Subject: Driverless counterbalanced stacker for our line builders

We supply handling equipment to companies that build production lines, and they fit our trucks into their own plants. They now ask for a driverless counterbalanced forklift that carries pallets and wire cages from the line's end and stacks them. We expect to take 300 a year.

It has to lift 1500 kg, with the load's centre 500 mm in front of the fork face, to 3 m. The pallets are 1200 x 1000 mm with entries 100 mm high, and may stand up to 60 mm out of place sideways. Our customers hang their own forks, so the carriage must follow ISO 2328, class 2.

The aisles are tight. Please keep the truck within 3 m long with its forks and 1.5 m wide, let it pass a 2.8 m doorway, and let it turn within a radius of 1.6 m. It may weigh 3.2 t with its battery, because some plants have suspended floors. The floors are flat, dry concrete indoors.

We need at least 1.3 m/s on the long runs and 90 mm/s of lift. A laden truck must stop from full speed within 1.8 m. People walk in the same aisles, so ISO 3691-4 applies. The truck should work six hours between charges on 24 V and go to its charger by itself. Changing the battery must not need a crane.

This is a middle-priced truck: cost matters, but so do stoppages. The maker is a plate and machining shop. It can pay for simple patterns and formers, but not for press dies or steel moulds, and a small crew with one crane builds each truck.

The designer's answer:

**Holding up 1500 kg in front of the wheels**

1. **Load case.** The fork face stands 205 mm ahead of the load axle, so the load's centre is 705 mm ahead: 1500 x 9.81 x 0.705 = 10.4 kN m tips the truck forward.

2. **Ballast far back.** The mass limit rules out ballast near the middle. Fourteen steel slabs, 100 mm thick, stand in two stacks beside the drive wheel. They weigh about 1040 kg and act 0.95 m behind the axle: 9.7 kN m. Cast iron in the same space would weigh about 950 kg (7.2 against 7.85 g/cm³) and need a large pattern. With the whole truck estimated at 2700 kg, 600 mm behind the axle, the holding moment is 1620 / 1058 = 1.5 times the load's.

3. **Battery across the truck.** It measures 760 x 330 mm. Turned lengthwise it would add 430 mm and make the truck 3.08 m long. Lying across, it rolls out through a side door on two tracks. A plunger stops it 290 mm out, while its centre is still over the 800 mm tracks.

**Turning in a tight aisle**

4. **One wheel drives and steers, through 90° each way.** At 90° the truck turns about the middle of its load axle, and the bumper's corner sweeps 1.45 m. A 60° lock would sweep 1.74 m and fail. Two driven front wheels with a rear castor would also turn on the spot, but a castor swings round on reversing and pushes the forks off line.

5. **Traction.** At 1.5 m/s a 250 mm wheel turns at 115 rpm. A helical pair (68/19) and a bevel pair (7:1) give 25:1, so the motor runs at 2870 of its 2900 rpm. Up to 2400 rpm it gives 10 N m x 25 x 0.92 = 230 N m, or 1.8 kN at the floor; at full speed, with the same power, about 1.5 kN. Rolling drag at 2% of the laden weight is 0.8 kN.

6. **Steering.** Unladen, the drive wheel carries about 15.7 kN. Turning its 80 mm tread on the spot takes about 15.7 kN x 0.5 x 20 mm (a quarter of its width) = 160 N m. The 400 W motor gives 250 N m rated and 500 peak through 300:1. A 326 mm ball slewing bearing carries the gearbox.

7. **Load wheels.** Each carries about 1820 kg laden, on a tyre rated for 2400 kg. Each axle is held at both ends, by the side beam and an inner cheek. Two skids, 15 mm over the floor, limit sideways tipping on this three-wheel stance.

**Reaching 3 m through a 2.8 m door**

8. **Two-stage mast.** A single stage needs rails about 3.5 m tall, to hold the carriage's top rollers at 3455 mm. Here the inner mast rises 1460 mm and two leaf chains double that: 80 + 2 x 1460 = 3000 mm. Each chain carries 8.5 kN and breaks at 66.7 kN.

9. **Rollers.** At full lift each stage's rollers stand 425 mm apart. The payload alone puts 14.7 x 793 / 425 / 2 = 13.7 kN on each carriage roller. With the carriage added, the contact pressure is estimated at 690 MPa on tracks that bear 750. More overlap would relieve them but lengthen the mast.

10. **Lift.** The cylinders push 2 x (1500 + 230) x 9.81 plus the inner mast's 1.6 kN: 35.5 kN. Two 45 mm bores need 11.2 MPa before friction; the relief valve opens at 18. For 100 mm/s at the forks the pump delivers 9.5 L/min.

11. **Tilt.** It runs 2° forward and 4° back. With the mast upright, the payload pulls each rod with 14.7 x 915 / 700 / 2 = 9.6 kN, or 7.6 MPa on its rod side.

12. **Side shift.** The forks move 75 mm each way on greased bronze pads. These carry an estimated 81 kN in all, so the 21 kN cylinder moves them up to a friction of 0.26.

13. **Forks.** They are 100 x 40 mm in 42CrMo4. Half the load bends each shank to about 150 MPa where the sensor lead's groove crosses it (7.36 kN x 520 mm / 25,500 mm³). They hang on bars 407 mm over all with 16 mm lips, to ISO 2328.

**Driving among people**

14. **A closed ring of sensing.** Three laser scanners cover the surroundings, with rubber safety edges at the rear and sides. The safety controller allows 0.3 m/s forks first, where a pallet hides the path, and 0.3 m/s any way with the forks raised. The navigation laser stands on a pole with its top at 2504 mm.

15. **A stop needs no power.** It opens the main contactor, the brake's lead and the valves' supply. The brake falls on its spring, and the valves close on theirs.

16. **Supply.** 400 Ah over six hours allows 67 A on average. Traction, pump, steering, controls and the key circuit draw 130 + 160 + 25 + 12 + 4 = 331 A together, under a 355 A main fuse. Charging contacts sit on the left flank.

17. **Cables and hoses.** The motor's cables hang in slack loops for the steering. Two hoses and a cable cross the mast over a third pulley; two springs, each pressed 40 mm at 1.36 N/mm, keep them taut with 109 N. Two leads cross the side shifter in a clipped loop.

**Making 300 a year without dies**

- Chassis plates and mast ties: laser cut, drilled, tapped or reamed where needed, and welded. Heavy beams and slabs are flame cut.
- Mast rails: sawn from rolled section, with the outer rails' front flanges milled away at the top, where the top rollers stand.
- Gear housing: iron, sand cast on one core with 1.2° draft; seats and faces are machined from three sides.
- Shafts, hubs and pulleys: turned. Helical gears and steering pinion: hobbed and case hardened.
- Forks: bent hot, then hardened together with their welded hooks.
- Hood and deck: ABS, vacuum formed over male tools. Their flanks lean 1.2° to release, and steel sleeves take the screws' load.
- Bought: motors, bevel set, bearings, cylinders, chains, power unit, battery, sensors and controllers.

**Assembly and service**

1. Weld, machine and paint the chassis. Fit skids, load wheels and ballast.
2. Build the drive aside, lower it in and bolt its plate down. Fit the skirt's middle plate.
3. Fit tracks, battery, fan, equipment tray and tilt cylinders.
4. Build the mast aside, hoist it on and pin it. Add forks and backrest.
5. Fit charging plate, bumper, scanners, side box and doors.
6. Fit deck, sensor column, motor controllers and, last, the hood.

For work on the drive wheel, the hood comes off first; then the skirt's middle plate lifts out.

**Check against the brief**

- 1500 kg at 500 mm: to be tested on a tilting platform. The mast rollers' tracks have only 8% in hand on an estimate; the pressure must be worked out with the mast tilted and the load shifted, and the rollers set further apart if it passes 750 MPa.
- Lift to 3 m: met, 3000 mm at the forks' top.
- Pallets: met in height. The forks' top lies at 80 mm in a 100 mm entry. The shift of 75 mm leaves 15 mm over the 60 asked for the truck's own error in position, which is to be tested.
- Wire cages: not shown; the buyer must give their entries.
- ISO 2328 class 2: met, 407 mm over the bars with 16 mm lips.
- Length, width, doorway: met at 2653, 1334 and 2504 mm, within 3000, 1500 and 2800. The right scanner's guard and the left scanner's bracket set the width.
- Turning radius: met, 1.45 m of 1.6 m.
- Mass: 2.7 t estimated; to be weighed.
- Speed: met at 1.5 m/s, over the 1.3 asked, but only rear end first with the forks low.
- Lift speed: 100 mm/s calculated; to be tested laden.
- Stopping: to be tested. 16 N m x 25 gives 3.2 kN and 1.5 m, which leaves 0.2 s for the brake to act, but the laden drive wheel carries only about 5.4 kN at rest, and needs a friction of 0.59 unless braking presses it down harder. A stronger brake would not grip better, and would load the bevel pinion more. Without that delay, stopping in 1.8 m takes only 4200 x 1.5² / (2 x 1.8) = 2.6 kN, and rear end first it adds about 2.6 x 0.6 / 1.015 = 1.5 kN to the drive wheel, with the centre of mass estimated 0.6 m up: a friction of 0.38. If the laden truck still slides past 1.8 m in the test, the safety controller must hold it to 1.3 m/s before release.
- ISO 3691-4: to be tested for the detection of people; the safety functions' performance levels have still to be worked out.
- Six hours: to be tested on a real route. Steady laden driving takes 0.8 kN x 1.5 m/s / 24 V = 50 A before losses, and the controls and key circuit 16 A, of the 67 A allowed. The route's mean must be worked out, and a larger battery fitted if it is higher.
- Self-charging: to be tested at the charger.
- Battery change without a crane: missed. The tracks carry it only as far as the plunger; to take its 160 kg from there, a roller trolley that locks to the truck at the tracks' height must be added before release. Still to be worked out are its frame, with rollers 262 mm over the floor that reach under the battery's end, 144 mm outside the right beam, before the plunger is pulled; its lock to the truck; and a catch that keeps the battery on it. The model lacks this trolley.
- Stoppages: no lives are worked out yet for gears, bearings and roller tracks; they must be before release.
- Cost: not costed; parts and hours must be priced before release.

design.py (build123d, millimetres) builds the pieces and their assembly, and ends with product, the parts list, where each made piece names the folder of its shop programs. Its other words: bodies: what moves as one, the first standing still; joins: how the copies of a body hold; joints: a tree, each at 0 in the pose drawn; stops: copies that meet at the end of a range; loops: pins that close a linkage; couples: gears, screws, belts and cables; rolls: how it runs on the floor; springs: their two ends; cables: drawn only; order: each copy with the way it comes from, and how far; show: about six seconds of the product at work; along: threaded on before the wire is fixed; carries: the load of its use; yearly: how many are made in a year; spec: the ratings, loads, sizes and flows of such a product; drives: what moves each axis; tools: tool points with their payload; unit: two parts of one bought reducer or screw; tolerances: datums, sizes and fits that matter, by piece. Part 1 of 7:

FILE: design.py
"""Driverless counterbalanced stacker, 1500 kg to 3 m. x runs across, y from the skirt to the fork tips."""
import functools
import math

from build123d import *

X, Y, Z = Vector(1, 0, 0), Vector(0, 1, 0), Vector(0, 0, 1)
CUT = Mode.SUBTRACT
CLEAR = {3: 3.4, 4: 4.5, 5: 5.5, 6: 6.6, 8: 9, 10: 11, 12: 13.5, 16: 17.5, 20: 22}
PITCH = {3: 0.5, 4: 0.7, 5: 0.8, 6: 1, 8: 1.25, 10: 1.5, 12: 1.75, 16: 2, 20: 2.5}


def sin(degrees):
    return math.sin(math.radians(degrees))


def cos(degrees):
    return math.cos(math.radians(degrees))


def tan(degrees):
    return math.tan(math.radians(degrees))


def ring_of(radius, angles, x=0, y=0):
    return [(x + radius * cos(a), y + radius * sin(a)) for a in angles]


def corners_of(half_x, half_y, x=0, y=0):
    return [(x + sx * half_x, y + sy * half_y) for sx in (1, -1) for sy in (1, -1)]


def both_sides(points):
    return [(s * p[0], *p[1:]) for s in (1, -1) for p in points]


def symmetric(half):
    """A closed outline from its right half."""
    return [*half, *[(-p[0], *p[1:]) for p in reversed(half)]]


# Chassis
BODY_HALF = 476
FLOOR_Z, FLOOR_T, FLOOR_HALF, FLOOR_REAR = 85, 25, 500, -60
SKIRT_T, SKIRT_TOP, SKIRT_SEAM, SKIRT_END = 10, 298, 161, 385
SKIRT_KNEE, SKIRT_ANGLE, SKIRT_BOW, SKIRT_CORNER = 270, 20, 400, 190
SKIRT_PLAN = [(SKIRT_KNEE, 0, SKIRT_BOW), (BODY_HALF, (BODY_HALF - SKIRT_KNEE) * tan(SKIRT_ANGLE), SKIRT_CORNER)]
HATCH_HALF, HATCH_PINS, HATCH_PIN_IN = SKIRT_SEAM - 1, both_sides([(130, SKIRT_T / 2)]), 18  # the skirt's middle plate stands on two pins and lifts out, for work on the drive wheel
STRAP, STRAP_Z, STRAP_BOLT_Y, STRAP_END = (40, 8), 248, 55, 70  # two straps hold its top to the drive plate, and take the hood's lower screws
WELD_ROOM = 9  # between the skirt and the bumper's carrier, for the fillet on the floor
BEAM_T, BEAM_REAR, BEAM_TOP, HORN_Y = 50, 205, 218, (995, 1160)
BEAM_EDGE = [(BEAM_REAR, SKIRT_TOP), (700, 230), (HORN_Y[0], BEAM_TOP)]
BEAM_OUT = BODY_HALF + BEAM_T
MID_Y, MID_T, FRONT_Y, FRONT_T, FRONT_HALF = 530, 15, 947, 20, 472  # bulkheads
NOSE_Y = FRONT_Y + FRONT_T
CAP_Z, CAP_T, CAP_REAR = 968, 10, 865
CHEEK_X, CHEEK_T, CHEEK_REAR = 222.5, 25, 20  # walls of the drive bay
BAY_Y = (MID_Y + MID_T + FRONT_Y) / 2
BATTERY_Z, BATTERY_HALF, BATTERY_Y = 262, 380, (565, 895)
PLUG_Y, PLUG_TOP = 780, 537
BATTERY_MID, BATTERY_STOP, STOP_BOLTS = sum(BATTERY_Y) / 2, (40, 60, 6), both_sides([(100,)])  # an angle is bolted down at each end of the battery
BATTERY_BOLTS = both_sides([(BATTERY_HALF + 23, BATTERY_MID + y) for y, in STOP_BOLTS])
TRACK_L, TRACK_W, TRACK_H, TRACK_WALL, TRACK_ROLLER_D = 800, 40, 30, 3, 25  # the battery rolls out to the right on two tracks, between their guides
TRACK_ROLLERS, TRACK_SCREWS, TRACK_OFF = range(-360, 361, 90), (-315, -135, 135, 315), (BATTERY_Y[1] - BATTERY_Y[0]) / 2 + 2 + TRACK_WALL - TRACK_W / 2
BED_Z, BED_T = BATTERY_Z - TRACK_H, 12
CATCH_AT, CATCH_T, BATTERY_LUG_X = (385, BATTERY_Y[1] + 20, 500), 25, 90  # a plunger meets a lug on the battery 290 out, before it can tip
PLUNGER_THREAD, PLUNGER_TRAVEL, PLUNGER_PIN = 24, 15, 10
TRAY_Z, TRAY_T, TRAY_HALF, LEDGE = 630, 4, 415, (25, 12)
TRAY_SCREWS = corners_of(390, FRONT_Y - BAY_Y - LEDGE[0] / 2, 0, BAY_Y)
WEIGHT_T, WEIGHT_X, WEIGHT_Y, WEIGHT_LOW, WEIGHT_HIGH = 100, (240, 460), 526, 4, 3  # counterweight
WEIGHT_RODS = [(345, 200), (345, 400)]
WEIGHT_SEAT = 15  # each stack lies on a plate so thick and so much smaller, clear of the frame's fillet welds
WEIGHT_Z = FLOOR_Z + WEIGHT_SEAT
WEIGHT_TOP = WEIGHT_Z + WEIGHT_T * (WEIGHT_LOW + WEIGHT_HIGH)
TIE_ROD_L = WEIGHT_TOP + 25 - FLOOR_Z + FLOOR_T
SKID_AT, SKID_H = (400, 120), 45  # anti-tip skids
WIRE_WAYS, NOSE_WAY, CAP_WAY_Y, WAY_D = both_sides([(440, 930)]), (436, 385), 922, 40

# Covers
HOOD_WALL, HOOD_HALF, HOOD_RIM, HOOD_BOTTOM = 5.2, 475, 385, 300
COVER_DRAFT = 1.2  # the flanks lean in, to leave the forming tool
HOOD_REAR, CROWN_Z, PANEL_DEEP = SKIRT_T - HOOD_WALL - 0.3, 1142, 14
# Rows of the skin: door edge y, z; crown y, z; width of the rounded corner
HOOD_ROWS = [(196, 260, HOOD_REAR, 260, 262), (198, 420, HOOD_REAR, 420, 252), (208, 620, 36, 630, 228), (224, 790, 84, 812, 198), (243, 930, 142, 964, 165),
             (264, 1025, 194, 1066, 135), (296, 1076, 254, 1121, 115), (345, 1094, 332, 1139, 110), (420, 1099, 420, 1144, 110)]
DECK_WALL, DECK_RIM, DECK_BOTTOM = 5.3, HOOD_RIM + 2, CAP_Z + CAP_T + 0.5
DECK_ROWS = [(360, 1098, 360, CROWN_Z, 100), (500, 1098, 500, CROWN_Z, 100), (612, 1084, 618, 1127, 100), (740, 1054, 751, 1096, 100),
             (815, 1028, 838, 1066, 100), (850, 995, 886, 1019, 100), (856, 955, 898, 955, 100)]
CORNER_FULL = 0.62
PANEL_HALF, PANEL_FOOT, PANEL_SLOPE, PANEL_R = (197, 237), (27, 505), 35, 12
HOOD_SCREWS, LUG = both_sides([(149, 363)]), (40, 135, 8)
LUG_HOLE, HOOD_SLEEVE, DECK_SLEEVE = 20, 12, 9  # steel sleeves take the screws' load off the plastic
SLEEVES = {"Hood sleeve": (8, HOOD_SLEEVE - 0.4, 6, 18, 2), "Deck sleeve": (6, DECK_SLEEVE - 0.4, 5.5, 14, 1.5)}  # screw, diameter, length, flange, its thickness
CHANNEL_Z = CROWN_Z - PANEL_DEEP
SHELF_Z, SHELF_T, SHELF_HALF, SHELF_Y = CHANNEL_Z - DECK_WALL, 20, 235, (390, 580)
SHELF_UNDER = SHELF_Z - SHELF_T
MOUNT_AT, MOUNT_H, BUFFER_AT = (190, 362), 20, (310, 470)  # rubber mounts under the hood's top, buffers beside the stop buttons
DECK_SCREWS = both_sides([(180, 430), (180, 562)])
STOP_AT = (345, 455)
DOOR_X, DOOR_T = BODY_HALF + 0.3, 3
DOOR_EDGE = [(194, SKIRT_TOP + 3, 0), (206, 600, 2000), (235, 870, 2000), (270, 1122, 75), (505, 1103, 1200), (832, 1028, 120), (882, 980, 30), (985, 980, 5),
             (985, BEAM_TOP + 4), (700, 234), (BEAM_REAR + 5, SKIRT_TOP + 3)]
HINGE_AT, HINGE_Z = (DOOR_X - 8, NOSE_Y + 8), (400, 850)
LATCH_AT, KNOB_AT, KEYHOLE_AT = (597, 864), (385, 1048), (932, 933)
PAN_SCREWS = corners_of(39.5, 53.5)
CAM_X, CAM_T, CAM_REACH, CAM_HALF, LATCH_SCREWS = 447, 4, 64, 11, [(0, -38), (0, 38)]

# Bumper, scanners and side box
CARRIER_T, CARRIER_HALF, CARRIER_REAR, CARRIER_END, CARRIER_R = 6, 510, -70, 180, 70
CARRIER_Z = FLOOR_Z + CARRIER_T
BAND_T, BAND_H, EDGE_Z, EDGE_W, EDGE_H = 4, 45, 67, 44, 54
BUMPER_SCREWS = both_sides([(352, -42), (352, -12), (474, 66), (120, -30)])
EDGE_SCREWS = [((x, CARRIER_REAR), Y) for x in (-350, 0, 350)] + [((s * CARRIER_HALF, 120), X * -s) for s in (1, -1)]
STRIP_X, STRIP_Y, STRIP_L, STRIP_Z, STRIP_SCREWS = 542, 505, 600, 62, (-240, 0, 240)
STRIP_BOLT_X = 514
SCANNER_H, SCANNER_SCREWS = 105, corners_of(22, 22)
REAR_SCANNER, FRONT_SCANNER = (-422, -27, 205), (604, 1105, 215)
REAR_BLIND, SCANNER_LEG, OUTLET_DROP = 65, 46, 28  # the middle of the rear scanner's blind 85 degrees points at the skirt; its bracket's leg and its lead stand there
SCANNER_WAY, BAY_WAY = ring_of(75, [REAR_BLIND + 35], *REAR_SCANNER[:2])[0], (-190, 27)
FOOT_R, FOOT_ANGLES = 24, (-60, 60)  # the bracket's screws, under the scanner
SCANNER_FEET = ring_of(FOOT_R, [REAR_BLIND + a for a in FOOT_ANGLES], *REAR_SCANNER[:2])
NOSE_SCANNER, NOSE_BLIND, NOSE_BOLTS = (-545, 1375, BEAM_TOP), -45, [(-504, 1226), (-504, 1256)]  # a third scanner watches the left flank and the forks' left side
NOSE_OUTLET = ring_of(62, [NOSE_BLIND], *NOSE_SCANNER[:2])[0]
GUARD_T, GUARD_Z, GUARD_BAND_Z, GUARD_END = 4, 66, 145, 1200
GUARD_PLAN, HOOP_PLAN = ([(596, HORN_Y[0]), (out, y), (out, GUARD_END - 45), (out - 45, GUARD_END)] for out, y in ((735, 1090), (682, 1075)))
GUARD_SCREWS = [(1030, 112), (1180, 112), (1050, 189)]  # the upper one is reached through the slot in the band
SHEET, BLOCK, BLOCK_L = 2, 12, 20
BOX_X, BOX_SIZE = 488, (HORN_Y[1] - HORN_Y[0], 295, 97)
BOX_BOLTS, BOX_WAY_Y, GUARD_WAY = [(510, 1035), (510, 1120)], 1015, (FRONT_SCANNER[0] - 58, FRONT_SCANNER[1])
BOX_CLIPS, GUARD_CLIPS = [(556, 572), (556, 468)], [(14, 200), (14, 158)]  # screws for the loom's clips: x, z on the side box; along the guard's band, z
CHARGER_AT = (1078, 255)
CONTACT_OFF, CHARGER_T, CHARGER_SEAT = 24, 14, 6  # the screws' heads lie sunk in the plate
CHARGER_SCREWS, CHARGER_WAYS = corners_of(62, 28, *CHARGER_AT), ring_of(CONTACT_OFF, (90, 270), *CHARGER_AT)

# Sensor column
COLUMN_Y, COLUMN_W, COLUMN_D, COLUMN_WALL, COLUMN_TOP = 475, 150, 80, 4, 1915
COLUMN_REAR = COLUMN_Y - COLUMN_D / 2
PEDESTAL_Y, PEDESTAL_W, PEDESTAL_D, PEDESTAL_WALL, PEDESTAL_TOP = 465, 200, 120, 5, 1218
FOOT_T, PEDESTAL_CAP_T = 15, 6
FOOT_BOLTS = corners_of(75, 38, 0, PEDESTAL_Y)
CONSOLE_SIZE, CONSOLE_LEAN, CONSOLE_AT, LID_T = (374, 344), 4, (335, 1402), 3
CONSOLE = Plane((0, *CONSOLE_AT), x_dir=-X, z_dir=(0, cos(CONSOLE_LEAN), -sin(CONSOLE_LEAN))).location
CONSOLE_BACK = COLUMN_REAR - LID_T
CONSOLE_BLOCKS = corners_of(CONSOLE_SIZE[0] / 2 - SHEET - BLOCK / 2, 157, 0, 1394)
CONSOLE_WAY = 1300
SCREEN_Y, SCREEN_SCREWS = 31, corners_of(141, 85)
BUTTONS, KEY_AT = [(x, -138) for x in range(-120, 121, 60)], (-110, 58)
VISOR_Z, VISOR_REAR, VISOR_SCREWS = (1695, 1790), 312, [(390, 1770), (390, 1715)]
SOCKET_Z, SOCKET_SCREWS = 1637, (-36, 36)
HEAD_SIZE, HEAD_LID_T, DOUBLER_T = (400, 245, 122), 4, 4
HEAD_TOP = COLUMN_TOP + HEAD_SIZE[2]
SPEAKER_AT, SPEAKER_SCREWS, HEAD_CLIPS, HEAD_SIDE_CLIPS = (57, 64), (-40, 40), [(100, 18), (160, 18)], [(-58, 55)]
ANTENNA_AT, ANTENNA_STUD = (-120, 40), 18  # on the head's lid, clear of the truck's steel
LAMPS = [((-80, -HEAD_SIZE[1] / 2, 82), -Y), ((HEAD_SIZE[0] / 2, 82, 62), X), ((-HEAD_SIZE[0] / 2, 82, 62), -X)]
LAMP_WAY = 16
POLE_D, POLE_WALL, POD_Z, POD_SIZE = 60, 3, 2290, (220, 150, 90)
POD_TOP, RISER_H, BEACON_SCREWS, BEACON_WAY, LIDAR_SCREWS = POD_Z + POD_SIZE[2], 52, corners_of(36, 36), -50, both_sides([(22, 0)])
EYE_SCREWS = (-26, 26)  # navigation camera

# Drive and steering, about the steering axis
STEER_Y, WHEEL_D, HUB_D, DRIVE_W = 245, 250, 170, 80
AXLE_Z = WHEEL_D / 2
HELIX, HELIX_M, PINION_N, WHEEL_N, HELIX_Z, PINION_W, WHEEL_W = 15, 2, 19, 68, 285, 26, 22
LAY_X = HELIX_M * (PINION_N + WHEEL_N) / 2 / cos(HELIX)
BEVEL_RATIO, CAST_DRAFT = 7, 1.2
NOSE_X, DRUM_X, DRUM_D, DRUM_BORE, NOSE_SEATS = -18, 135, 192, 160, (11, 46)
NECK_SEATS, NECK_TOP, NECK_BORE, NECK_FLOOR = (223, 247), 264, 66, 207  # the bevel pinion's bearings stand back to back in a cartridge
PINION_SHIM, CROWN_SHIM = 0.5, 1  # picked to set the bevel pair's mounting distance and its backlash
RETAINER_Z, RETAINER_D, RETAINER_T = NECK_TOP + PINION_SHIM, 94, 5
RIB_T, RIBS = 18, [(53, 117), (125, 98)]  # two walls carry the wheel's load and the brake's moment from the drum to the pan's rim: x, half width at the pan
SEAT_LEAD, SEAL_LEAD, INNER_FACE = 0.6, 1, 62.5  # lead-ins at 30 degrees, a side
PAN_X, PAN_D, PAN_BORE, PAN_FLOOR, PAN_TOP = 65, 242, 202, 266, 310
PAN_BOLTS = ring_of(111, (55, 105, 155, -55, -105, -155), PAN_X)
PAN_DOWELS, DOWEL_D = ring_of(111, (80, -130), PAN_X), 12
DOWEL_SLIP_D, DOWEL_ZONE = DOWEL_D + 0.03, 0.03  # the dowels are pressed into the housing and slip into the ring gear; position of their holes in both
COVER_SCREWS, RETAINER_SCREWS = ring_of(88, range(30, 360, 60)), ring_of(40, range(30, 360, 60))
WHEEL_BOLTS, WEB_X, FLANGE_X = ring_of(48, range(0, 360, 72)), (-45, -32), -20
CROWN_END, SHAFT_END, CROWN_KEY, CROWN_KEY_L, SEAT_D, CROWN_SEAT_D = 117, 129, 88.5, 45, 40.03, 38.04  # the crown wheel is pressed on, which alone bears 700 N m
DRAIN_AT, FILLER_X, RING_SEAL_T = (62, 0), PAN_X + PAN_D / 2 - 2, 1.5  # the oil stands at the filler, half way up the helical gears
TIGHT, BALL_TIGHT = 0.04, 0.02  # interference of a taper bearing's cup or the motor's pinion, and of a ball bearing's outer ring
TYRE_TIGHT = 0.1  # a tyre's band is sold 0.3 under its hub, and is drawn part stretched
STEER_M, RING_N, STEER_N, RING_T, RING_BORE, BACKLASH = 3, 120, 20, 25, 80, 0.15
RING_TOP = PAN_TOP + RING_T
STEER_CD = STEER_M * (RING_N + STEER_N) / 2
SLEW_H, SLEW_STEP, SLEW_BORE, SLEW_D = 32, 4, 210, 326
SLEW_PILOT, SLEW_PLAY = 3, 0.08  # a spigot on the ring gear and a recess in the drive plate centre the two rings
SLEW_Z, PAN_BOLT_SEAT = RING_TOP - SLEW_PILOT, 11
SLEW_INNER, SLEW_OUTER = ring_of(118, range(0, 360, 45)), ring_of(148, [22.5 + a for a in range(0, 360, 45)])
PLATE_Z, PLATE_T = SLEW_Z + SLEW_STEP + SLEW_H - SLEW_PILOT, 25
PLATE_TOP = PLATE_Z + PLATE_T
PLATE_BOLTS = both_sides([(CHEEK_X, y) for y in (70, 275, 480)])
MOTOR_BOLTS, MOTOR_H, MOTOR_FLATS = ring_of(94, range(45, 360, 90)), 235, 160
BREATHER_AT = (93, 0)  # beside the motor's flange and over the layshaft's middle, where no oil is thrown
BRAKE_D, BRAKE_H, BRAKE_BORE, BRAKE_FLANGE_T, BRAKE_DISC_T, BRAKE_HUB_L = 128, 57.4, 35, 9, 9, 20
BRAKE_KEY = BRAKE_FLANGE_T + BRAKE_HUB_L / 2
BRAKE_SCREWS, ENCODER_SCREWS = ring_of(56, (30, 150, 270)), ring_of(32, (0, 180))
REDUCER_BOLTS, REDUCER_PILOT, STEER_PINION_Z, STEER_PINION_W = corners_of(44, 44), 60, PAN_TOP + 1, 28
HOME_AT, HOME_GAP = (-171, 0), 4  # the switch senses a screw's head on the ring gear at straight ahead, and not the gear
DRIVE = Pos(0, STEER_Y, 0)
WHEEL = DRIVE * Pos(0, 0, AXLE_Z) * Rot(0, 90, 0)
LAYSHAFT = DRIVE * Pos(LAY_X, 0, 0)
ROTOR = DRIVE * Rot(0, 0, 180 / PINION_N)
STEER_SHAFT = DRIVE * Pos(0, STEER_CD, 0) * Rot(0, 0, 180 / STEER_N)

# Load wheels
AXLE_Y, LOAD_W, AXLE_D, AXLE_PLAY, AXLE_SCREWS = 1260, 100, 40, 0.02, (-30, 30)
WHEEL_CHEEK_X, WHEEL_CHEEK_T = 360, 20
LOAD_X = (WHEEL_CHEEK_X + WHEEL_CHEEK_T / 2 + BODY_HALF) / 2

# Mast
MAST_Y, MAST_HALF, RAIL_W, RAIL_H, RAIL_T = 1172, 345, 124, 45, 12
MAST_REAR, OUTER_Z, INNER_Z = MAST_Y - RAIL_W / 2, (65, 2045), (65, 2050)
INNER_HALF, INNER_Y = MAST_HALF - RAIL_H - 3, MAST_Y + 13.8
INNER_REAR, LIP_W, LIP_T, LIP_BEVEL, LIP_Z = INNER_Y - RAIL_W / 2, 33, 22, 7, 225
LIP_SECTION = [(0, LIP_BEVEL - LIP_T / 2), (LIP_BEVEL, -LIP_T / 2), (LIP_W, -LIP_T / 2), (LIP_W, LIP_T / 2), (LIP_BEVEL, LIP_T / 2), (0, LIP_T / 2 - LIP_BEVEL)]
ROLLER_D, STUB_D, STUB_COLLAR, STUB_L = 99.6, 35, 5, 33
STUB_FIT = STUB_D - 0.03  # rollers slide on, and are picked by size to suit the welded rails; thrust pads are faced to suit
# At full lift the stages' rollers are 425 apart, as the carriage's are: 13.3 and 14.7 kN a roller at the rated load, 650 and 690 MPa on tracks that bear 750
LOW_ROLLER_Z, TOP_ROLLER_Z, CARRIAGE_ROLLER_Z = 110, 1995, (110, 535)
TOP_ROLLER_Y = INNER_REAR + LIP_T + 0.2 + ROLLER_D / 2
RELIEF_Z, RELIEF_R = TOP_ROLLER_Z - 55, 5  # the outer rails' front flanges end under the top rollers
DOWEL_BUSH_D, DOWEL_BUSH_IN, DOWEL_BUSH_T = 25, 8, 6  # a bush through the rail's web takes each top roller's load off its bolt
STROKE, RAM_X, RAM_Y, RAM_Z, RAM_TOP, RAM_D, RAM_BORE, ROD_D = 1460, 387, 1160, 292, 1917, 55, 45, 35
ROD_TOP = 1965
TIE_T, MID_TIE_Z, HEAD_T, HEAD_BEAM_Z = 20, 1660, 25, 1985
TOP_TIE_Z, TOP_TIE_Y, TOP_TIE_HALF = 1990, (1000, 1055), MAST_HALF + 20  # it passes behind the chains, and holds the rails against twisting at the top rollers
MAST_HEAD_PLAN, HEAD_CHEEK_T = [(MAST_HALF + 10, MAST_REAR - 24), (RAM_X + 36, RAM_Y - 25, 30), (RAM_X + 36, RAM_Y + 30, 30), (MAST_HALF, INNER_Y + RAIL_W / 2, 20)], 3
SADDLE_D, SADDLE_DROP, SADDLE_HALF, SADDLE_BOLTS, SADDLE_STRAP_T = RAM_D + 1, 10, 56, (-45, 45), 3  # a strap holds each lift cylinder in a saddle of the mid tie
LOW_SWITCH_AT, LOW_SWITCH_GAP, LOW_SWITCH_L = (275, 235), 3, 70  # it sees the inner rail only while the forks are under 420
PULLEY_Y, PULLEY_Z, PULLEY_R, PULLEY_W, CHAIN_X, HOSE_X, HANGER_T = 1122, 1918, 50, 36, 195, 90, 12
PULLEYS = (CHAIN_X, -CHAIN_X, HOSE_X)
TREAD_R, HOSE_PULLEY_D, LOOM = 42, 108, [(-10, 10), (2.5, 10), (12.5, 5)]  # two hoses and a cable run over the third pulley, each in a groove 1 wider: offset, diameter
LOOM_R, LOOM_SLOT, ARM_Z, ARM_HALF = 47, (40, 20), 322, (48, 22)  # split rubber grommets grip them in the mid tie and in a plate under the carriage's arm
LOOM_Y = PULLEY_Y + LOOM_R
TENSION_Z, TENSION_GUIDES, TENSION_BUSH, GUIDE_SCREW_L = 260, both_sides([(36, 0)]), (10.2, 14, 52), 80  # two springs push that plate down with 110 N, and keep them taut
SPRING_WIRE, SPRING_D, SPRING_COILS, SPRING_FREE, SPRING_L = 1.6, 18.5, 10, 90, ARM_Z - TENSION_Z - HANGER_T
TENSION_RANGE = (ARM_Z - GUIDE_SCREW_L - TENSION_Z, ARM_Z - TENSION_Z - TENSION_BUSH[2])
CAP_WAYS = [(x, CAP_WAY_Y) for x in (HOSE_X, 210, -120)]
CHAIN_PITCH, CHAIN_LINKS, END_LINKS, CHAIN_H, ANCHOR_PIN, REAR_PIN_Z = 15.875, 123, 7, 15, 28, 1730
CHAIN_PLATE, CHAIN_PIN_D, CHAIN_KEEPER = 2.45, 5.94, (30, 10)  # leaf chain LH1044 of ISO 4347, laced 4 x 4
FRONT_PIN_Z = PULLEY_Z - (CHAIN_LINKS * CHAIN_PITCH - (PULLEY_Z - REAR_PIN_Z) - math.pi * PULLEY_R)
PIVOT, PIVOT_D, FOOT_LUG_X, FOOT_LUG_T, PIVOT_LUG_X, PIVOT_LUG_T = (1050, 180), 30, 332.5, 25, 308, 20
TILT_X, TILT_Z, TILT_BASE_Y, TILT_EYE_Y, TILT_RANGE, PIN_D = 300, 880, 620, 1050, (-2, 4), 25
STRINGER_GAP, DRIP_T, CLEVIS_GAP, TILT_TIE_Z = 72, 3, PULLEY_W + 2, (820, 940)
BASE_BALL, BALL_PLAY = (35.5, 20), 0.3  # both eyes of a tilt cylinder swivel, and take up what the two weldments stray: ball's diameter, width
ROD_END_IN = 34  # the rod is screwed so far into its end, and turned until both cylinders bottom together
PIN_PLAY, KEEPER_T, KEEPER_HOLES = 0.03, 4, both_sides([(14, 10)])  # axle holders after DIN 15058
VALVE_SCREWS, LEVEL_SCREWS = (180, 220), [(-120 + x, TILT_Z) for x in (-24, 24)]
TUBE_X, TUBE_TOP, CLAMP_Z, CLAMP_H, CLAMP_SCREWS = 440, 1030, (970, 795, 680), 28, both_sides([(11, 0)])  # the right lift cylinder's steel tube runs down outside it
TUBE_BRACKET, BLEED_Z = (30, 6), (1830, 1858)
GAUGE_AT, GAUGE_SCREWS, WIRE_Y = (-90, 1076), (-36, 36), MAST_REAR - 4 - TIE_T / 2

# Carriage, side shifter and forks: ISO 2328 class 2B
FORK_Z, FORK_T, FORK_W, FORK_L, FORK_X, FORK_Y, HEEL_R = 40, 40, 100, 1070, 290, 1425, 25
TAPER_L, TIP_T, TIP_R = 420, 16, 30
FORK_TIP, CELL_Z, CELL_D, CELL_L, CELL_BACK, CELL_WAY = FORK_T + FORK_L, FORK_T - TIP_T / 2, 10, 40, 8, 70
GROOVE, GROOVE_OUT = 6, 105  # its lead is potted in a groove in the flank, which rounds the heel on the neutral line and ends behind the shank
GROOVE_LINE = [(FORK_TIP - CELL_WAY, CELL_Z), (FORK_T / 2, FORK_T / 2, HEEL_R + FORK_T / 2), (FORK_T / 2, GROOVE_OUT, 15), (-8, GROOVE_OUT)]
FORK_HOLES = [(FORK_T / 2, 560), (560, 16), (700, 18)]  # for the mill's clamps
BAR_Z, BAR_T, BAR_H, BAR_HALF, BAR_LIP = (FORK_Z + 152, FORK_Z + 152 + 407), 35, 80, 375, (16, 14)
SHIFTER_Y = FORK_Y - BAR_T
FORK_HOOK_W, FORK_HOOK_D, FORK_HOOK_H, FORK_HOOK_SLOT = 80, 37, 45, (16.5, 13)
FORK_HOOK_BEVEL = 20  # on both sides, for groove welds that are capped by 8 mm fillets and ground flush with the ledge
FORK_TOP = BAR_Z[1] + FORK_HOOK_H - FORK_HOOK_SLOT[1]
FORK_STATIONS, NOTCH, LOCK_Y = both_sides([(x,) for x in (180, 230, FORK_X)]), (11, 8), -11  # the notches are open fore and aft: the plunger only locates the fork
POST_W, POST_BOLTS, SHIFT_X, SHIFT, SHIFT_AT = 50, (340, 480), 97, 75, (1315, 396)
SHIFT_LUG_T, SHIFT_LUG_H, SHIFT_FLANGE_BOLTS = 50, 70, (-42, 42)
SHIFT_BOLTS = corners_of(14, 22, 0, SHIFT_AT[1])
ROD_SLEEVE_D, ROD_FLOAT, ROD_SLEEVE_L, ROD_WASHER_T = 22, 2, SHIFT_LUG_T + 0.4, 6  # the rod's end floats in the lug, so the slide's play and wear don't bend it
HOOK_W, HOOK_D, HOOK_H, HOOK_ROOF, HOOK_LEG, HOOK_SLOT, HOOK_X = 140, 50, 60, 26, 10, (23, 16), 180
PAD_T, PAD_EAR, PAD_PLAY, GREASE_D, GREASE_Y = 6, 8, 0.2, 14, -HOOK_LEG - HOOK_SLOT[0] / 2
PAD_SEAT_W = HOOK_SLOT[0] + PAD_PLAY  # a pad goes into its hook, and out again, by hand
GUIDE_Z, GUIDE_Y, GUIDE_HALF, GUIDE_H, GUIDE_LIP = (249, 543), SHIFTER_Y - HOOK_LEG - PAD_T - PAD_PLAY, 335, 90, (HOOK_SLOT[0] - 2 * (PAD_T + PAD_PLAY), 12)
FORK_PLAY, SHIFT_PLAY = 1.5, 1  # between each lower hook and its bar
SHIFT_GAUGE_AT, SHIFT_GAUGE_SCREWS, SHIFT_WIRE = (-100, 455), both_sides([(15, 38)]), (1322, 440)
LOOP_CLIPS, LOOP_X = [(-235, 480), (POST_W / 2 - BAR_HALF, 380)], -190  # two leads cross the shifter in a loop, clipped to the guide bar and the left post
SIDE_X, SIDE_T, ANCHOR_Z = INNER_HALF - RAIL_H - 3, 20, 230
REST_W, REST_T, REST_R, REST_Z, REST_RAIL_Z, REST_SLATS = 50, 10, 50, (310, 1150), 720, (-230, -77, 77, 230)
DEPTH_SCREWS = (-62, 62)
CARRIAGE_UNIT, CARRIAGE_UNIT_X = (30, 110, 30), -205
PALLET_AT, PALLET_SCREWS = (-97, 240), (-19, 19)

# Electrics and hydraulics. Units: width, length, height, and their place
SINK_Z, SINK_HALF, SINK_T = (830, 1025), 400, 8
SINK_MID = sum(SINK_Z) / 2
SINK_BOLTS = corners_of(SINK_HALF - 12, 80, 0, SINK_MID)
SINK_UNITS = {"Traction controller": (200, 140, 65, -265), "Steering controller": (120, 140, 50, -90), "Main contactor": (70, 100, 70, 45), "Main fuse": (40, 110, 30, 115),
              "Pump controller": (200, 140, 65, 265), "Steering fuse": (26, 70, 24, -10), "Control fuse": (26, 70, 24, 150),
              "Key relay": (26, 70, 30, 381), "Precharge resistor": (26, 70, 20, -381)}
ROW_Y = 660
TRAY_UNITS = {"Computer": (190, 130, 65, -305), "Vehicle controller": (90, 130, 45, -150), "Safety controller": (108, 130, 80, -45), "Network unit": (60, 130, 35, 45),
              "Converter": (80, 130, 50, 130)}
BOARD_AT, BOARD_SIZE, BOARD_T, STANDOFF = (280, ROW_Y), (150, 100), 1.6, 10
BOARD_HOLES = [(x * (BOARD_SIZE[0] / 2 - 5), y * (BOARD_SIZE[1] / 2 - 5)) for x in (-1, 0, 1) for y in (-1, 1)]
BOARD_PLUGS = [(x, -32) for x in range(-60, 61, 20)] + [(-40, 34), (40, 34)]  # six outputs and a spare one, the supply, the key switch
PUMP_AT, PUMP_BOLTS = (20, 838), corners_of(28, 41)
FAN_Z, FAN_SCREWS = 895, corners_of(52.5, 52.5)
IO_UNIT = (90, 150, 40)


# Sketches and features that many pieces share

def outline(points, plane=Plane.XY):
    """A face through corners (u, v), or (u, v, r) where the corner is rounded."""
    flat = [Vector(p[0], p[1]) for p in points]
    ends = []
    for k, p in enumerate(points):
        back, on = (flat[k - 1] - flat[k]).normalized(), (flat[(k + 1) % len(flat)] - flat[k]).normalized()
        r, half = p[2] if len(p) > 2 else 0, back.get_angle(on) / 2
        ends.append([flat[k] + back * (r / tan(half)), flat[k] + (back + on).normalized() * (r / sin(half) - r), flat[k] + on * (r / tan(half))] if r else [flat[k]])
    edges = []
    for before, here in zip([ends[-1], *ends], ends):
        if (here[0] - before[-1]).length > 1e-6:
            edges.append(Edge.make_line(before[-1], here[0]))
        if len(here) == 3:
            edges.append(Edge.make_three_point_arc(*here))
    face = Face(Wire(edges))
    return plane * (face if face.normal_at().Z > 0 else -face)


def rectangle(u0, u1, v0, v1, plane=Plane.XY, r=0):
    return outline([(u0, v0, r), (u1, v0, r), (u1, v1, r), (u0, v1, r)], plane)


def centred(w, h, plane=Plane.XY, r=0, at=(0, 0)):
    return rectangle(at[0] - w / 2, at[0] + w / 2, at[1] - h / 2, at[1] + h / 2, plane, r)


def bent(points, t, plane=Plane.XY):
    """The section of a bent strip: one face runs through the points, the other lies t to its left."""
    flat = [Vector(p[0], p[1]) for p in points]
    ways = [(b - a).normalized() for a, b in zip(flat, flat[1:])]
    other = []
    for p, here, a, b in zip(points, flat, [ways[0], *ways], [*ways, ways[-1]]):
        shifted = here + Z.cross(a + b) * (t / (1 + a.dot(b)))
        other.append((shifted.X, shifted.Y, p[2] - math.copysign(t, a.cross(b).Z) if len(p) > 2 else 0))
    return outline([*points, *reversed(other)], plane)


def lathe(profile):
    """Half a section about Z through (diameter, z), or (diameter, z, chamfer)."""
    flat, points = [Vector(p[0] / 2, p[1]) for p in profile], []
    for k, p in enumerate(profile):
        points += [flat[k] + (flat[(k + step) % len(flat)] - flat[k]).normalized() * p[2] for step in (-1, 1)] if len(p) > 2 else [flat[k]]
    return outline([(p.X, p.Y) for p in points], Plane.XZ)


def sleeve(bore, d, z0, z1):
    return lathe([(bore, z0), (d, z0), (d, z1), (bore, z1)])


def pegs(d, points, length, plane=Plane.XY, mode=Mode.ADD):
    """Round bosses on the plane; a negative length runs behind it."""
    with Locations(*[plane.location * Pos(u, v, length / 2) for u, v in points]):
        Cylinder(d / 2, abs(length), mode=mode)


def holes(d, points, depth, plane=Plane.XY):
    pegs(d, points, depth, plane, CUT)


def level(z):
    return Plane.XY.offset(z)


def side(x):
    """The plane at x, with y and z as its axes."""
    return Plane.YZ.offset(x)


def across(y):
    """The plane at y, with x and z as its axes; its normal points to the rear."""
    return Plane.XZ.offset(-y)


def facing(point, way):
    """A place whose z points along the way, with y upward where it can."""
    return Plane(point, x_dir=X if abs(way.Z) > 0.99 else Z.cross(way), z_dir=way).location


def spots(plane, points, way=1):
    return [facing(plane.from_local_coords(p), plane.z_dir * way) for p in points]


def tray(w, h, depth):
    """A folded box of sheet, open at the top, with a relief in each corner."""
    r = 2 * SHEET
    for plane, a, b in ((Plane.XZ, w / 2, h / 2), (Plane.YZ, h / 2, w / 2)):
        extrude(bent([(-a, depth), (-a, 0, r), (a, 0, r), (a, depth)], SHEET, plane), b - r, both=True)
        for s in (1, -1):
            extrude(rectangle(s * a, s * (a - SHEET), r + 1.5, depth, plane), b - SHEET - 0.2, both=True)


def block_places(size):
    return corners_of(size[0] / 2 - SHEET - BLOCK / 2, size[1] / 2 - SHEET - BLOCK / 2)


def teeth(module, count, helix=0, plane=Plane.XY, turn=0):
    """An involute gear's section, with a tooth on its x axis before it is turned."""
    pitch = module * count / 2 / cos(helix)
    pressure = math.atan(tan(20) / cos(helix))
    base, tip, root = pitch * math.cos(pressure), pitch + module, pitch - 1.25 * module
    start = max(base, root)

    def half(r):
        angle = math.acos(min(base / r, 1))
        return math.degrees(math.pi / 2 / count - BACKLASH / 4 / pitch + math.tan(pressure) - pressure - math.tan(angle) + angle)

    def point(r, angle):
        return Vector(r * cos(angle + turn), r * sin(angle + turn))

    radii, edges = [start + (tip - start) * (k / 4) ** 1.5 for k in range(5)], []
    for a in (360 * k / count for k in range(count)):
        rise, fall = [point(r, a - half(r)) for r in radii], [point(r, a + half(r)) for r in reversed(radii)]
        feet = point(root, a - half(start)), point(root, a + half(start))
        edges += [Edge.make_spline(rise), Edge.make_line(rise[-1], fall[0]), Edge.make_spline(fall), Edge.make_line(feet[1], point(root, a + 360 / count - half(start)))]
        if start > root:
            edges += [Edge.make_line(feet[0], rise[0]), Edge.make_line(fall[-1], feet[1])]
    return plane * Face(Wire(edges))


def helical(count, helix, width):
    twist = math.degrees(width * sin(helix) / (HELIX_M * count / 2))
    return Pos(0, 0, HELIX_Z - width / 2) * Solid.extrude_linear_with_rotation(teeth(HELIX_M, count, helix, turn=-twist / 2), (0, 0, 0), (0, 0, width), twist)


def keyway(width, to, z0, z1):
    extrude(rectangle(0, to, -width / 2, width / 2, level(z0)), z1 - z0, mode=CUT)


def key_seat(width, length, floor, z):
    extrude(centred(width, length, side(floor), width / 2, (0, z)), math.copysign(10, floor), mode=CUT)


# Hood and deck

def stations(rows, count):
    """Rows at even steps, on curves through the given ones that never overshoot them."""
    rates = [[v - u for u, v in zip(a, b)] for a, b in zip(rows, rows[1:])]
    slopes = [rates[0], *([2 * p * q / (p + q) if p * q > 0 else 0 for p, q in zip(a, b)] for a, b in zip(rates, rates[1:])), rates[-1]]
    out = []
    for k, t in [(k, i / count) for k in range(len(rates)) for i in range(count)] + [(len(rates) - 1, 1)]:
        out.append([(1 + 2 * t) * (1 - t) ** 2 * a + t * (1 - t) ** 2 * p + t * t * (3 - 2 * t) * b + t * t * (t - 1) * q for a, b, p, q in zip(rows[k], rows[k + 1], slopes[k], slopes[k + 1])])
    return out


def skin_point(rows, k, t, half, depth):
    """The point at t along the corner of row k, from the door's edge to the crown, so deep under the skin."""
    def at(row, t):
        inward, outward = 3 * (1 - t) * t * t * (1 - CORNER_FULL) + t ** 3, 3 * (1 - t) * t * ((1 - t) * CORNER_FULL + t) + t ** 3
        y, z = row[0] + (row[2] - row[0]) * outward, row[1] + (row[3] - row[1]) * outward
        return Vector(half(y, z) - row[4] * inward, y, z)

    normal = (at(rows[k], t + 0.01) - at(rows[k], t - 0.01)).cross(at(rows[min(k + 1, len(rows) - 1)], t) - at(rows[max(k - 1, 0)], t)).normalized()
    if k in (0, len(rows) - 1):
        normal = Vector(normal.X, normal.Y * (rows[k][0] != rows[k][2]), normal.Z * (rows[k][1] != rows[k][3]))
    return at(rows[k], t) + normal * depth


def skin(rows, half, depth):
    """The solid under a cover: its sections fan out from an axis across the truck."""
    def flipped(p):
        return Vector(-p.X, p.Y, p.Z)

    first, last = ((rows[-1][0] - 10, rows[0][1]), (rows[-1][0], rows[0][1] + 10)) if rows[0][1] == rows[0][3] else ((rows[0][0], rows[-1][1] + 10), (rows[0][0] + 10, rows[-1][1]))
    steps, wires = [k / 6 for k in range(7)], []
    for k in range(len(rows)):
        y, z = (a + (b - a) * k / (len(rows) - 1) for a, b in zip(first, last))
        hub, corner = Vector(half(y, z) - depth, y, z), [skin_point(rows, k, t, half, depth) for t in steps]
        wires.append(Wire([Edge.make_line(hub, corner[0]), Edge.make_spline(corner, parameters=steps), Edge.make_line(corner[-1], flipped(corner[-1])),
                           Edge.make_spline([flipped(p) for p in reversed(corner)], parameters=steps), Edge.make_line(flipped(corner[0]), flipped(hub)), Edge.make_line(flipped(hub), hub)]))
    return Solid.make_loft(wires)


def hood_half(y, z):
    return HOOD_HALF - (HOOD_RIM - y) * tan(COVER_DRAFT)


def deck_half(y, z):
    return HOOD_HALF - (z - DECK_BOTTOM) * tan(COVER_DRAFT)


def softened(body, depth):
    """The creases round the sunken panel are rounded: first the hollow ones, then its rim."""
    for hollow, radius in ((True, PANEL_R + depth), (False, PANEL_R - depth)):
        normals = {}
        for face in body.faces():
            for edge in face.edges():
                normals.setdefault(edge, []).append(face.normal_at(edge @ 0.5))
        body = body.fillet(radius, [edge for edge, (a, b) in normals.items() if 15 < a.get_angle(b) < 42 and abs((edge @ 0.5).X) < 300 and body.is_inside(edge @ 0.5 + a - b) == hollow])
    return body


@functools.cache
def hood_body(depth):
    rows, wires = stations(HOOD_ROWS, 3), []
    for k in range(len(rows)):
        half = PANEL_HALF[0] + (PANEL_HALF[1] - PANEL_HALF[0]) * min(k / 16, 1) + depth * tan(PANEL_SLOPE / 2)
        floor, above = (skin_point(rows, k, 1, hood_half, depth + step) for step in (PANEL_DEEP, -10))
        wires.append(Wire.make_polygon(symmetric([(half, floor.Y, floor.Z), (half + (PANEL_DEEP + 10) / tan(PANEL_SLOPE), above.Y, above.Z)])))
    panel = Solid.make_loft(wires)
    for x, way in ((0, Vector(0, -1, 1)), (PANEL_HALF[0] - 12, Vector(-0.7, -1, 0.7)), (12 - PANEL_HALF[0], Vector(0.7, -1, 0.7))):
        panel = panel.split(Plane(Vector(x, *PANEL_FOOT) - way.normalized() * depth, z_dir=way))
    return softened(skin(rows, hood_half, depth).cut(panel).solid(), depth)


@functools.cache
def deck_body(depth):
    half, z = PANEL_HALF[1] + depth * tan(PANEL_SLOPE / 2), CHANNEL_Z - depth
    channel = Solid.extrude(outline(symmetric([(half, z), (half + 30 / tan(PANEL_SLOPE), z + 30)]), across(300)), Y * 500)
    return softened(skin(stations(DECK_ROWS, 3), deck_half, depth).cut(channel).solid(), depth)


def make_hood():
    with BuildPart() as p:
        add(hood_body(0))
        split(bisect_by=level(HOOD_BOTTOM))
        split(bisect_by=across(HOOD_RIM))
        add(hood_body(HOOD_WALL), mode=CUT)
        holes(HOOD_SLEEVE, HOOD_SCREWS, -20, across(0))
        holes(HOOD_SLEEVE, both_sides([MOUNT_AT]), -30, level(CROWN_Z))
    return p.part


def make_deck():
    with BuildPart() as p:
        add(deck_body(0))
        split(bisect_by=level(DECK_BOTTOM))
        split(bisect_by=across(DECK_RIM), keep=Keep.BOTTOM)
        add(deck_body(DECK_WALL), mode=CUT)
        extrude(centred(PEDESTAL_W + 4, 2 * (PEDESTAL_D + 4), level(SHELF_Z - 5), 10, (0, PEDESTAL_Y - PEDESTAL_D / 2 - 2)), 30, mode=CUT)
        holes(DECK_SLEEVE, DECK_SCREWS, 20, level(SHELF_Z - 5))
        holes(22.3, both_sides([STOP_AT]), -20, level(CROWN_Z + 5))
    return p.part


def make_door():
    with BuildPart() as p:
        extrude(outline(DOOR_EDGE, side(-DOOR_T / 2)), DOOR_T)
        extrude(centred(76, 104, side(-DOOR_T), 6, LATCH_AT), 2 * DOOR_T, mode=CUT)
        holes(30, [KEYHOLE_AT], 2 * DOOR_T, side(-DOOR_T))
        holes(3, [(LATCH_AT[0] + y, LATCH_AT[1] + z) for y, z in PAN_SCREWS], 2 * DOOR_T, side(-DOOR_T))
    return p.part


def make_door_knob():
    with BuildPart() as p:
        revolve(lathe([(0, 0), (18, 0), (18, 14), (34, 14, 1), (34, 26, 3), (0, 26)]), Axis.Z)
    return p.part


def make_latch_cam():
    with BuildPart() as p:
        extrude(rectangle(-12, CAM_REACH, -CAM_HALF, CAM_HALF, r=8), CAM_T)
        extrude(centred(8.3, 8.3), CAM_T, mode=CUT)
    return p.part


def make_latch_bracket():
    with BuildPart() as p:
        extrude(bent([(-60, -DOOR_T), (-60, -20 - SHEET, 2 * SHEET), (60, -20 - SHEET, 2 * SHEET), (60, -DOOR_T)], SHEET, Plane.YZ), 20, both=True)
        holes(24, [(0, 0)], -SHEET, level(-20))
        holes(CLEAR[4], LATCH_SCREWS, -SHEET, level(-20))
    return p.part


def make_skirt_strap():
    w, t = STRAP
    with BuildPart() as p:
        extrude(bent([(SKIRT_T + t, STRAP_Z), (SKIRT_T + t, PLATE_TOP, t), (STRAP_END, PLATE_TOP)], t, Plane.YZ), w / 2, both=True)
        holes(8, [(0, HOOD_SCREWS[0][1])], -t, across(SKIRT_T))
        holes(CLEAR[8], [(0, STRAP_BOLT_Y)], t, level(PLATE_TOP))
    return p.part


def make_hood_lug():
    with BuildPart() as p:
        extrude(rectangle(-LUG[0] / 2, LUG[0] / 2, LUG_HOLE - LUG[1], LUG_HOLE, r=5), LUG[2])
        holes(8, [(0, 0)], LUG[2])
    return p.part


# Chassis weldment

def make_floor():
    with BuildPart() as p:
        extrude(outline(symmetric([(FLOOR_HALF, FLOOR_REAR, 62), (FLOOR_HALF, NOSE_Y)])), -FLOOR_T)
        extrude(rectangle(-195, 195, STEER_Y - 195, STEER_Y + 260, r=60), -FLOOR_T, mode=CUT)
        holes(20, both_sides(WEIGHT_RODS), -FLOOR_T)
        holes(16, both_sides([SKID_AT]), -FLOOR_T)
        holes(8, BUMPER_SCREWS, -FLOOR_T)
        holes(6, SCANNER_FEET, -FLOOR_T)
        holes(CLEAR[6], HATCH_PINS, -FLOOR_T)
        holes(25, [*WIRE_WAYS, BAY_WAY, SCANNER_WAY], -FLOOR_T)
    return p.part


def make_skirt():
    with BuildPart() as p:
        extrude(bent([(SKIRT_SEAM, 0), *SKIRT_PLAN, (BODY_HALF, SKIRT_END)], SKIRT_T), (SKIRT_TOP - FLOOR_Z) / 2, both=True)
    return p.part


def make_skirt_plate():
    with BuildPart() as p:
        extrude(outline(symmetric([(HATCH_HALF, FLOOR_Z), (HATCH_HALF, SKIRT_TOP), (104, SKIRT_TOP), (98, SKIRT_TOP - 10)]), Plane.XZ), -SKIRT_T)
        holes(6, HATCH_PINS, HATCH_PIN_IN, level(FLOOR_Z))
    return p.part


def side_beam(hand):
    """The beam's inner face lies at x = 0, its outer face at hand * BEAM_T."""
    out = side(hand * BEAM_T)
    extrude(outline([(BEAM_REAR + 12, FLOOR_Z), (*BEAM_EDGE[0], 12), *BEAM_EDGE[1:], (HORN_Y[0], SKIRT_TOP), (HORN_Y[1], SKIRT_TOP), (HORN_Y[1] + 50, BEAM_TOP),
                     (AXLE_Y + 70, BEAM_TOP, 60), (AXLE_Y + 70, FLOOR_Z, 20)], Plane.YZ), hand * BEAM_T)
    holes(AXLE_D, [(AXLE_Y, AXLE_Z)], hand * BEAM_T, Plane.YZ)
    holes(8, [(AXLE_Y + y, AXLE_Z) for y in AXLE_SCREWS], -hand * 23, out)
    holes(6, [(hand * (STRIP_BOLT_X - BODY_HALF), STRIP_Y + y) for y in STRIP_SCREWS], 18, level(FLOOR_Z))
    return out


def make_right_beam():
    with BuildPart() as p:
        out = side_beam(1)
        holes(8, GUARD_SCREWS, -20, out)
        holes(8, [(x - BODY_HALF, y) for x, y in BOX_BOLTS], -22, level(SKIRT_TOP))
    return p.part


def make_left_beam():
    with BuildPart() as p:
        out = side_beam(-1)
        holes(6, CHARGER_SCREWS, 18, out)
        holes(16, [*CHARGER_WAYS, CHARGER_AT], BEAM_T, out)
        holes(8, [(x + BODY_HALF, y) for x, y in NOSE_BOLTS], -20, level(BEAM_TOP))
    return p.part


def make_drive_cheek():
    with BuildPart() as p:
        extrude(rectangle(CHEEK_REAR, MID_Y, FLOOR_Z, PLATE_Z, side(-CHEEK_T / 2)), CHEEK_T)
        holes(12, [(0, y) for x, y in PLATE_BOLTS if x > 0], -28, level(PLATE_Z))
    return p.part


def make_mid_bulkhead():
    with BuildPart() as p:
        extrude(outline(symmetric([(BODY_HALF, FLOOR_Z), (BODY_HALF, 965), (460, 975), (460, 1060), (400, SHELF_UNDER)]), Plane.XZ), -MID_T)
        for window in (rectangle(-170, 170, 720, 815, Plane.XZ, 25), rectangle(-120, 120, 1035, 1080, Plane.XZ, 20)):
            extrude(window, -MID_T, mode=CUT)
        for s in (1, -1):
            extrude(rectangle(s * (CAM_X - 14), s * (CAM_X + CAM_T + 1), LATCH_AT[1] - 55, LATCH_AT[1] + CAM_HALF + 3, Plane.XZ, 2), -MID_T, mode=CUT)  # ends just over the cam, so a latched door stays on its hinges
        holes(8, SINK_BOLTS, -MID_T, Plane.XZ)
    return p.part


def make_front_bulkhead():
    with BuildPart() as p:
        extrude(outline(symmetric([(BODY_HALF, FLOOR_Z), (BODY_HALF, BEAM_TOP), (FRONT_HALF, BEAM_TOP + 4), (FRONT_HALF, CAP_Z)]), Plane.XZ), -FRONT_T)
        for x in (TILT_X, -TILT_X):
            extrude(centred(STRINGER_GAP, 100, Plane.XZ, 5, (x, TILT_Z + 5)), -FRONT_T, mode=CUT)
        for z in (-36, 0, 36):
            extrude(centred(84, 20, Plane.XZ, 10, (0, FAN_Z + z)), -FRONT_T, mode=CUT)
        holes(WAY_D, both_sides([NOSE_WAY]), -FRONT_T, Plane.XZ)
        holes(4, [(x, FAN_Z + z) for x, z in FAN_SCREWS], -14, Plane.XZ)
    return p.part


def make_front_cap():
    with BuildPart() as p:
        extrude(rectangle(-FRONT_HALF + 6, FRONT_HALF - 6, CAP_REAR, NOSE_Y), CAP_T)
        holes(WAY_D, CAP_WAYS, CAP_T)
    return p.part


def make_battery_deck():
    with BuildPart() as p:
        extrude(rectangle(-BATTERY_HALF - BATTERY_STOP[0], BATTERY_HALF + BATTERY_STOP[0], MID_Y + MID_T, FRONT_Y), -BED_T)
        holes(10, BATTERY_BOLTS, -BED_T)
        holes(6, [(x, BATTERY_MID + s * TRACK_OFF) for x in TRACK_SCREWS for s in (1, -1)], -BED_T)
    return p.part

def make_battery_stop():
    foot, high, t = BATTERY_STOP
    with BuildPart() as p:
        extrude(outline([(0, 0), (foot, 0), (foot, t), (t, t), (t, high), (0, high)], Plane.XZ), STOP_BOLTS[0][0] + 20, both=True)
        holes(CLEAR[10], [(BATTERY_BOLTS[0][0] - BATTERY_HALF, y) for y, in STOP_BOLTS], t)
    return p.part


def make_catch_block():
    with BuildPart() as p:
        extrude(outline(symmetric([(20, -16, 14), (20, FRONT_Y - CATCH_AT[1])])), CATCH_T)
        holes(16, [(0, 0)], CATCH_T)
    return p.part


def make_drip_plate():
    # With its two stringers it makes a trough that leads a weep of oil out through the front bulkhead, clear of the electrics
    with BuildPart() as p:
        extrude(rectangle(-STRINGER_GAP / 2, STRINGER_GAP / 2, MID_Y + MID_T, FRONT_Y), DRIP_T)
    return p.part


def make_ledge():
    with BuildPart() as p:
        extrude(centred(2 * TRAY_HALF, LEDGE[0]), -LEDGE[1])
        holes(6, both_sides([(TRAY_SCREWS[0][0], 0)]), -LEDGE[1])
    return p.part


def make_stringer():
    with BuildPart() as p:
        extrude(rectangle(MID_Y + MID_T, FRONT_Y, TILT_Z - 40, TILT_Z + 40, side(-HANGER_T / 2)), HANGER_T)
        holes(PIN_D, [(TILT_BASE_Y, TILT_Z)], HANGER_T, side(-HANGER_T / 2))
        holes(6, keeper_screws(PIN_D, (TILT_BASE_Y, TILT_Z)), HANGER_T, side(-HANGER_T / 2))
    return p.part


def make_column_shelf():
    with BuildPart() as p:
        extrude(rectangle(-SHELF_HALF, SHELF_HALF, *SHELF_Y, r=10), -SHELF_T)
        holes(CLEAR[10], FOOT_BOLTS, -SHELF_T)
        holes(6, DECK_SCREWS, -SHELF_T)
        holes(50, [(0, COLUMN_Y)], -SHELF_T)
    return p.part


def make_wheel_cheek():
    plane = side(-WHEEL_CHEEK_T / 2)
    with BuildPart() as p:
        extrude(outline([(NOSE_Y, FLOOR_Z - FLOOR_T), (AXLE_Y + 55, FLOOR_Z - FLOOR_T, 40), (AXLE_Y + 55, 180, 40), (1115, 245, 100), (NOSE_Y, 330)], plane), WHEEL_CHEEK_T)
        holes(AXLE_D, [(AXLE_Y, AXLE_Z)], WHEEL_CHEEK_T, plane)
        holes(PIVOT_D, [PIVOT], WHEEL_CHEEK_T, plane)
    return p.part


def make_pivot_lug():
    plane, (y, z) = side(-PIVOT_LUG_T / 2), PIVOT
    with BuildPart() as p:
        extrude(outline([(NOSE_Y, 100), (y + 35, z - 40, 35), (y + 35, z + 30, 35), (NOSE_Y, 300)], plane), PIVOT_LUG_T)
        holes(PIVOT_D, [PIVOT], PIVOT_LUG_T, plane)
        holes(6, keeper_screws(PIVOT_D, PIVOT), PIVOT_LUG_T, plane)
    return p.part


def counterweight(rear):
    extrude(outline([*rear, (WEIGHT_X[1], WEIGHT_Y, 20), (WEIGHT_X[0], WEIGHT_Y, 20)]), WEIGHT_T / 2, both=True)
    holes(CLEAR[20], WEIGHT_RODS, WEIGHT_T, level(-WEIGHT_T / 2))


def make_weight_seat():
    inner, outer, front = WEIGHT_X[0] + WEIGHT_SEAT, WEIGHT_X[1] - WEIGHT_SEAT, WEIGHT_Y - WEIGHT_SEAT
    with BuildPart() as p:
        extrude(outline([(inner, 48, 10), (outer, 97, 135), (outer, front, 10), (inner, front, 10)]), WEIGHT_SEAT / 2, both=True)
        holes(CLEAR[20], WEIGHT_RODS, WEIGHT_SEAT, level(-WEIGHT_SEAT / 2))
    return p.part


def make_low_counterweight():
    with BuildPart() as p:
        counterweight([(WEIGHT_X[0], 28, 10), (WEIGHT_X[1], 85, 150)])
    return p.part


def make_high_counterweight():
    with BuildPart() as p:
        counterweight([(WEIGHT_X[0], 92, 10), (WEIGHT_X[1], 128, 135)])
    return p.part


def make_skid():
    with BuildPart() as p:
        revolve(lathe([(CLEAR[16], 0), (70, 0), (70, SKID_H, 5), (28, SKID_H), (28, 22), (CLEAR[16], 22)]), Axis.Z)
    return p.part


# Bumper, scanner guards and side box

def make_bumper_carrier():
    (knee, _, bow), (flank, y, corner), gap = *SKIRT_PLAN, WELD_ROOM
    with BuildPart() as p:
        extrude(outline(symmetric([(CARRIER_HALF, CARRIER_REAR, CARRIER_R), (CARRIER_HALF, CARRIER_END)])), CARRIER_T)
        extrude(outline(symmetric([(HATCH_HALF - gap, -1), (HATCH_HALF - gap, -gap, 3), (knee + gap * tan(SKIRT_ANGLE / 2), -gap, bow + gap),
                                   (flank + gap, y - gap * tan(45 - SKIRT_ANGLE / 2), corner + gap), (flank + gap, SKIRT_END)])), CARRIER_T, mode=CUT)
        holes(CLEAR[8], BUMPER_SCREWS, CARRIER_T)
        holes(CLEAR[6], SCANNER_FEET, CARRIER_T)
        holes(20, [SCANNER_WAY], CARRIER_T)
    return p.part


def bumper_line(out):
    x, y, r = CARRIER_HALF + out, CARRIER_REAR - out, CARRIER_R + out
    return [(-x, CARRIER_END), (-x, y, r), (x, y, r), (x, CARRIER_END)]


def make_bumper_band():
    with BuildPart() as p:
        extrude(bent(bumper_line(BAND_T), BAND_T, level(CARRIER_Z)), -BAND_H)
        for point, way in EDGE_SCREWS:
            holes(CLEAR[5], [(0, 0)], -BAND_T, Plane(facing((*point, EDGE_Z), way)))
    return p.part
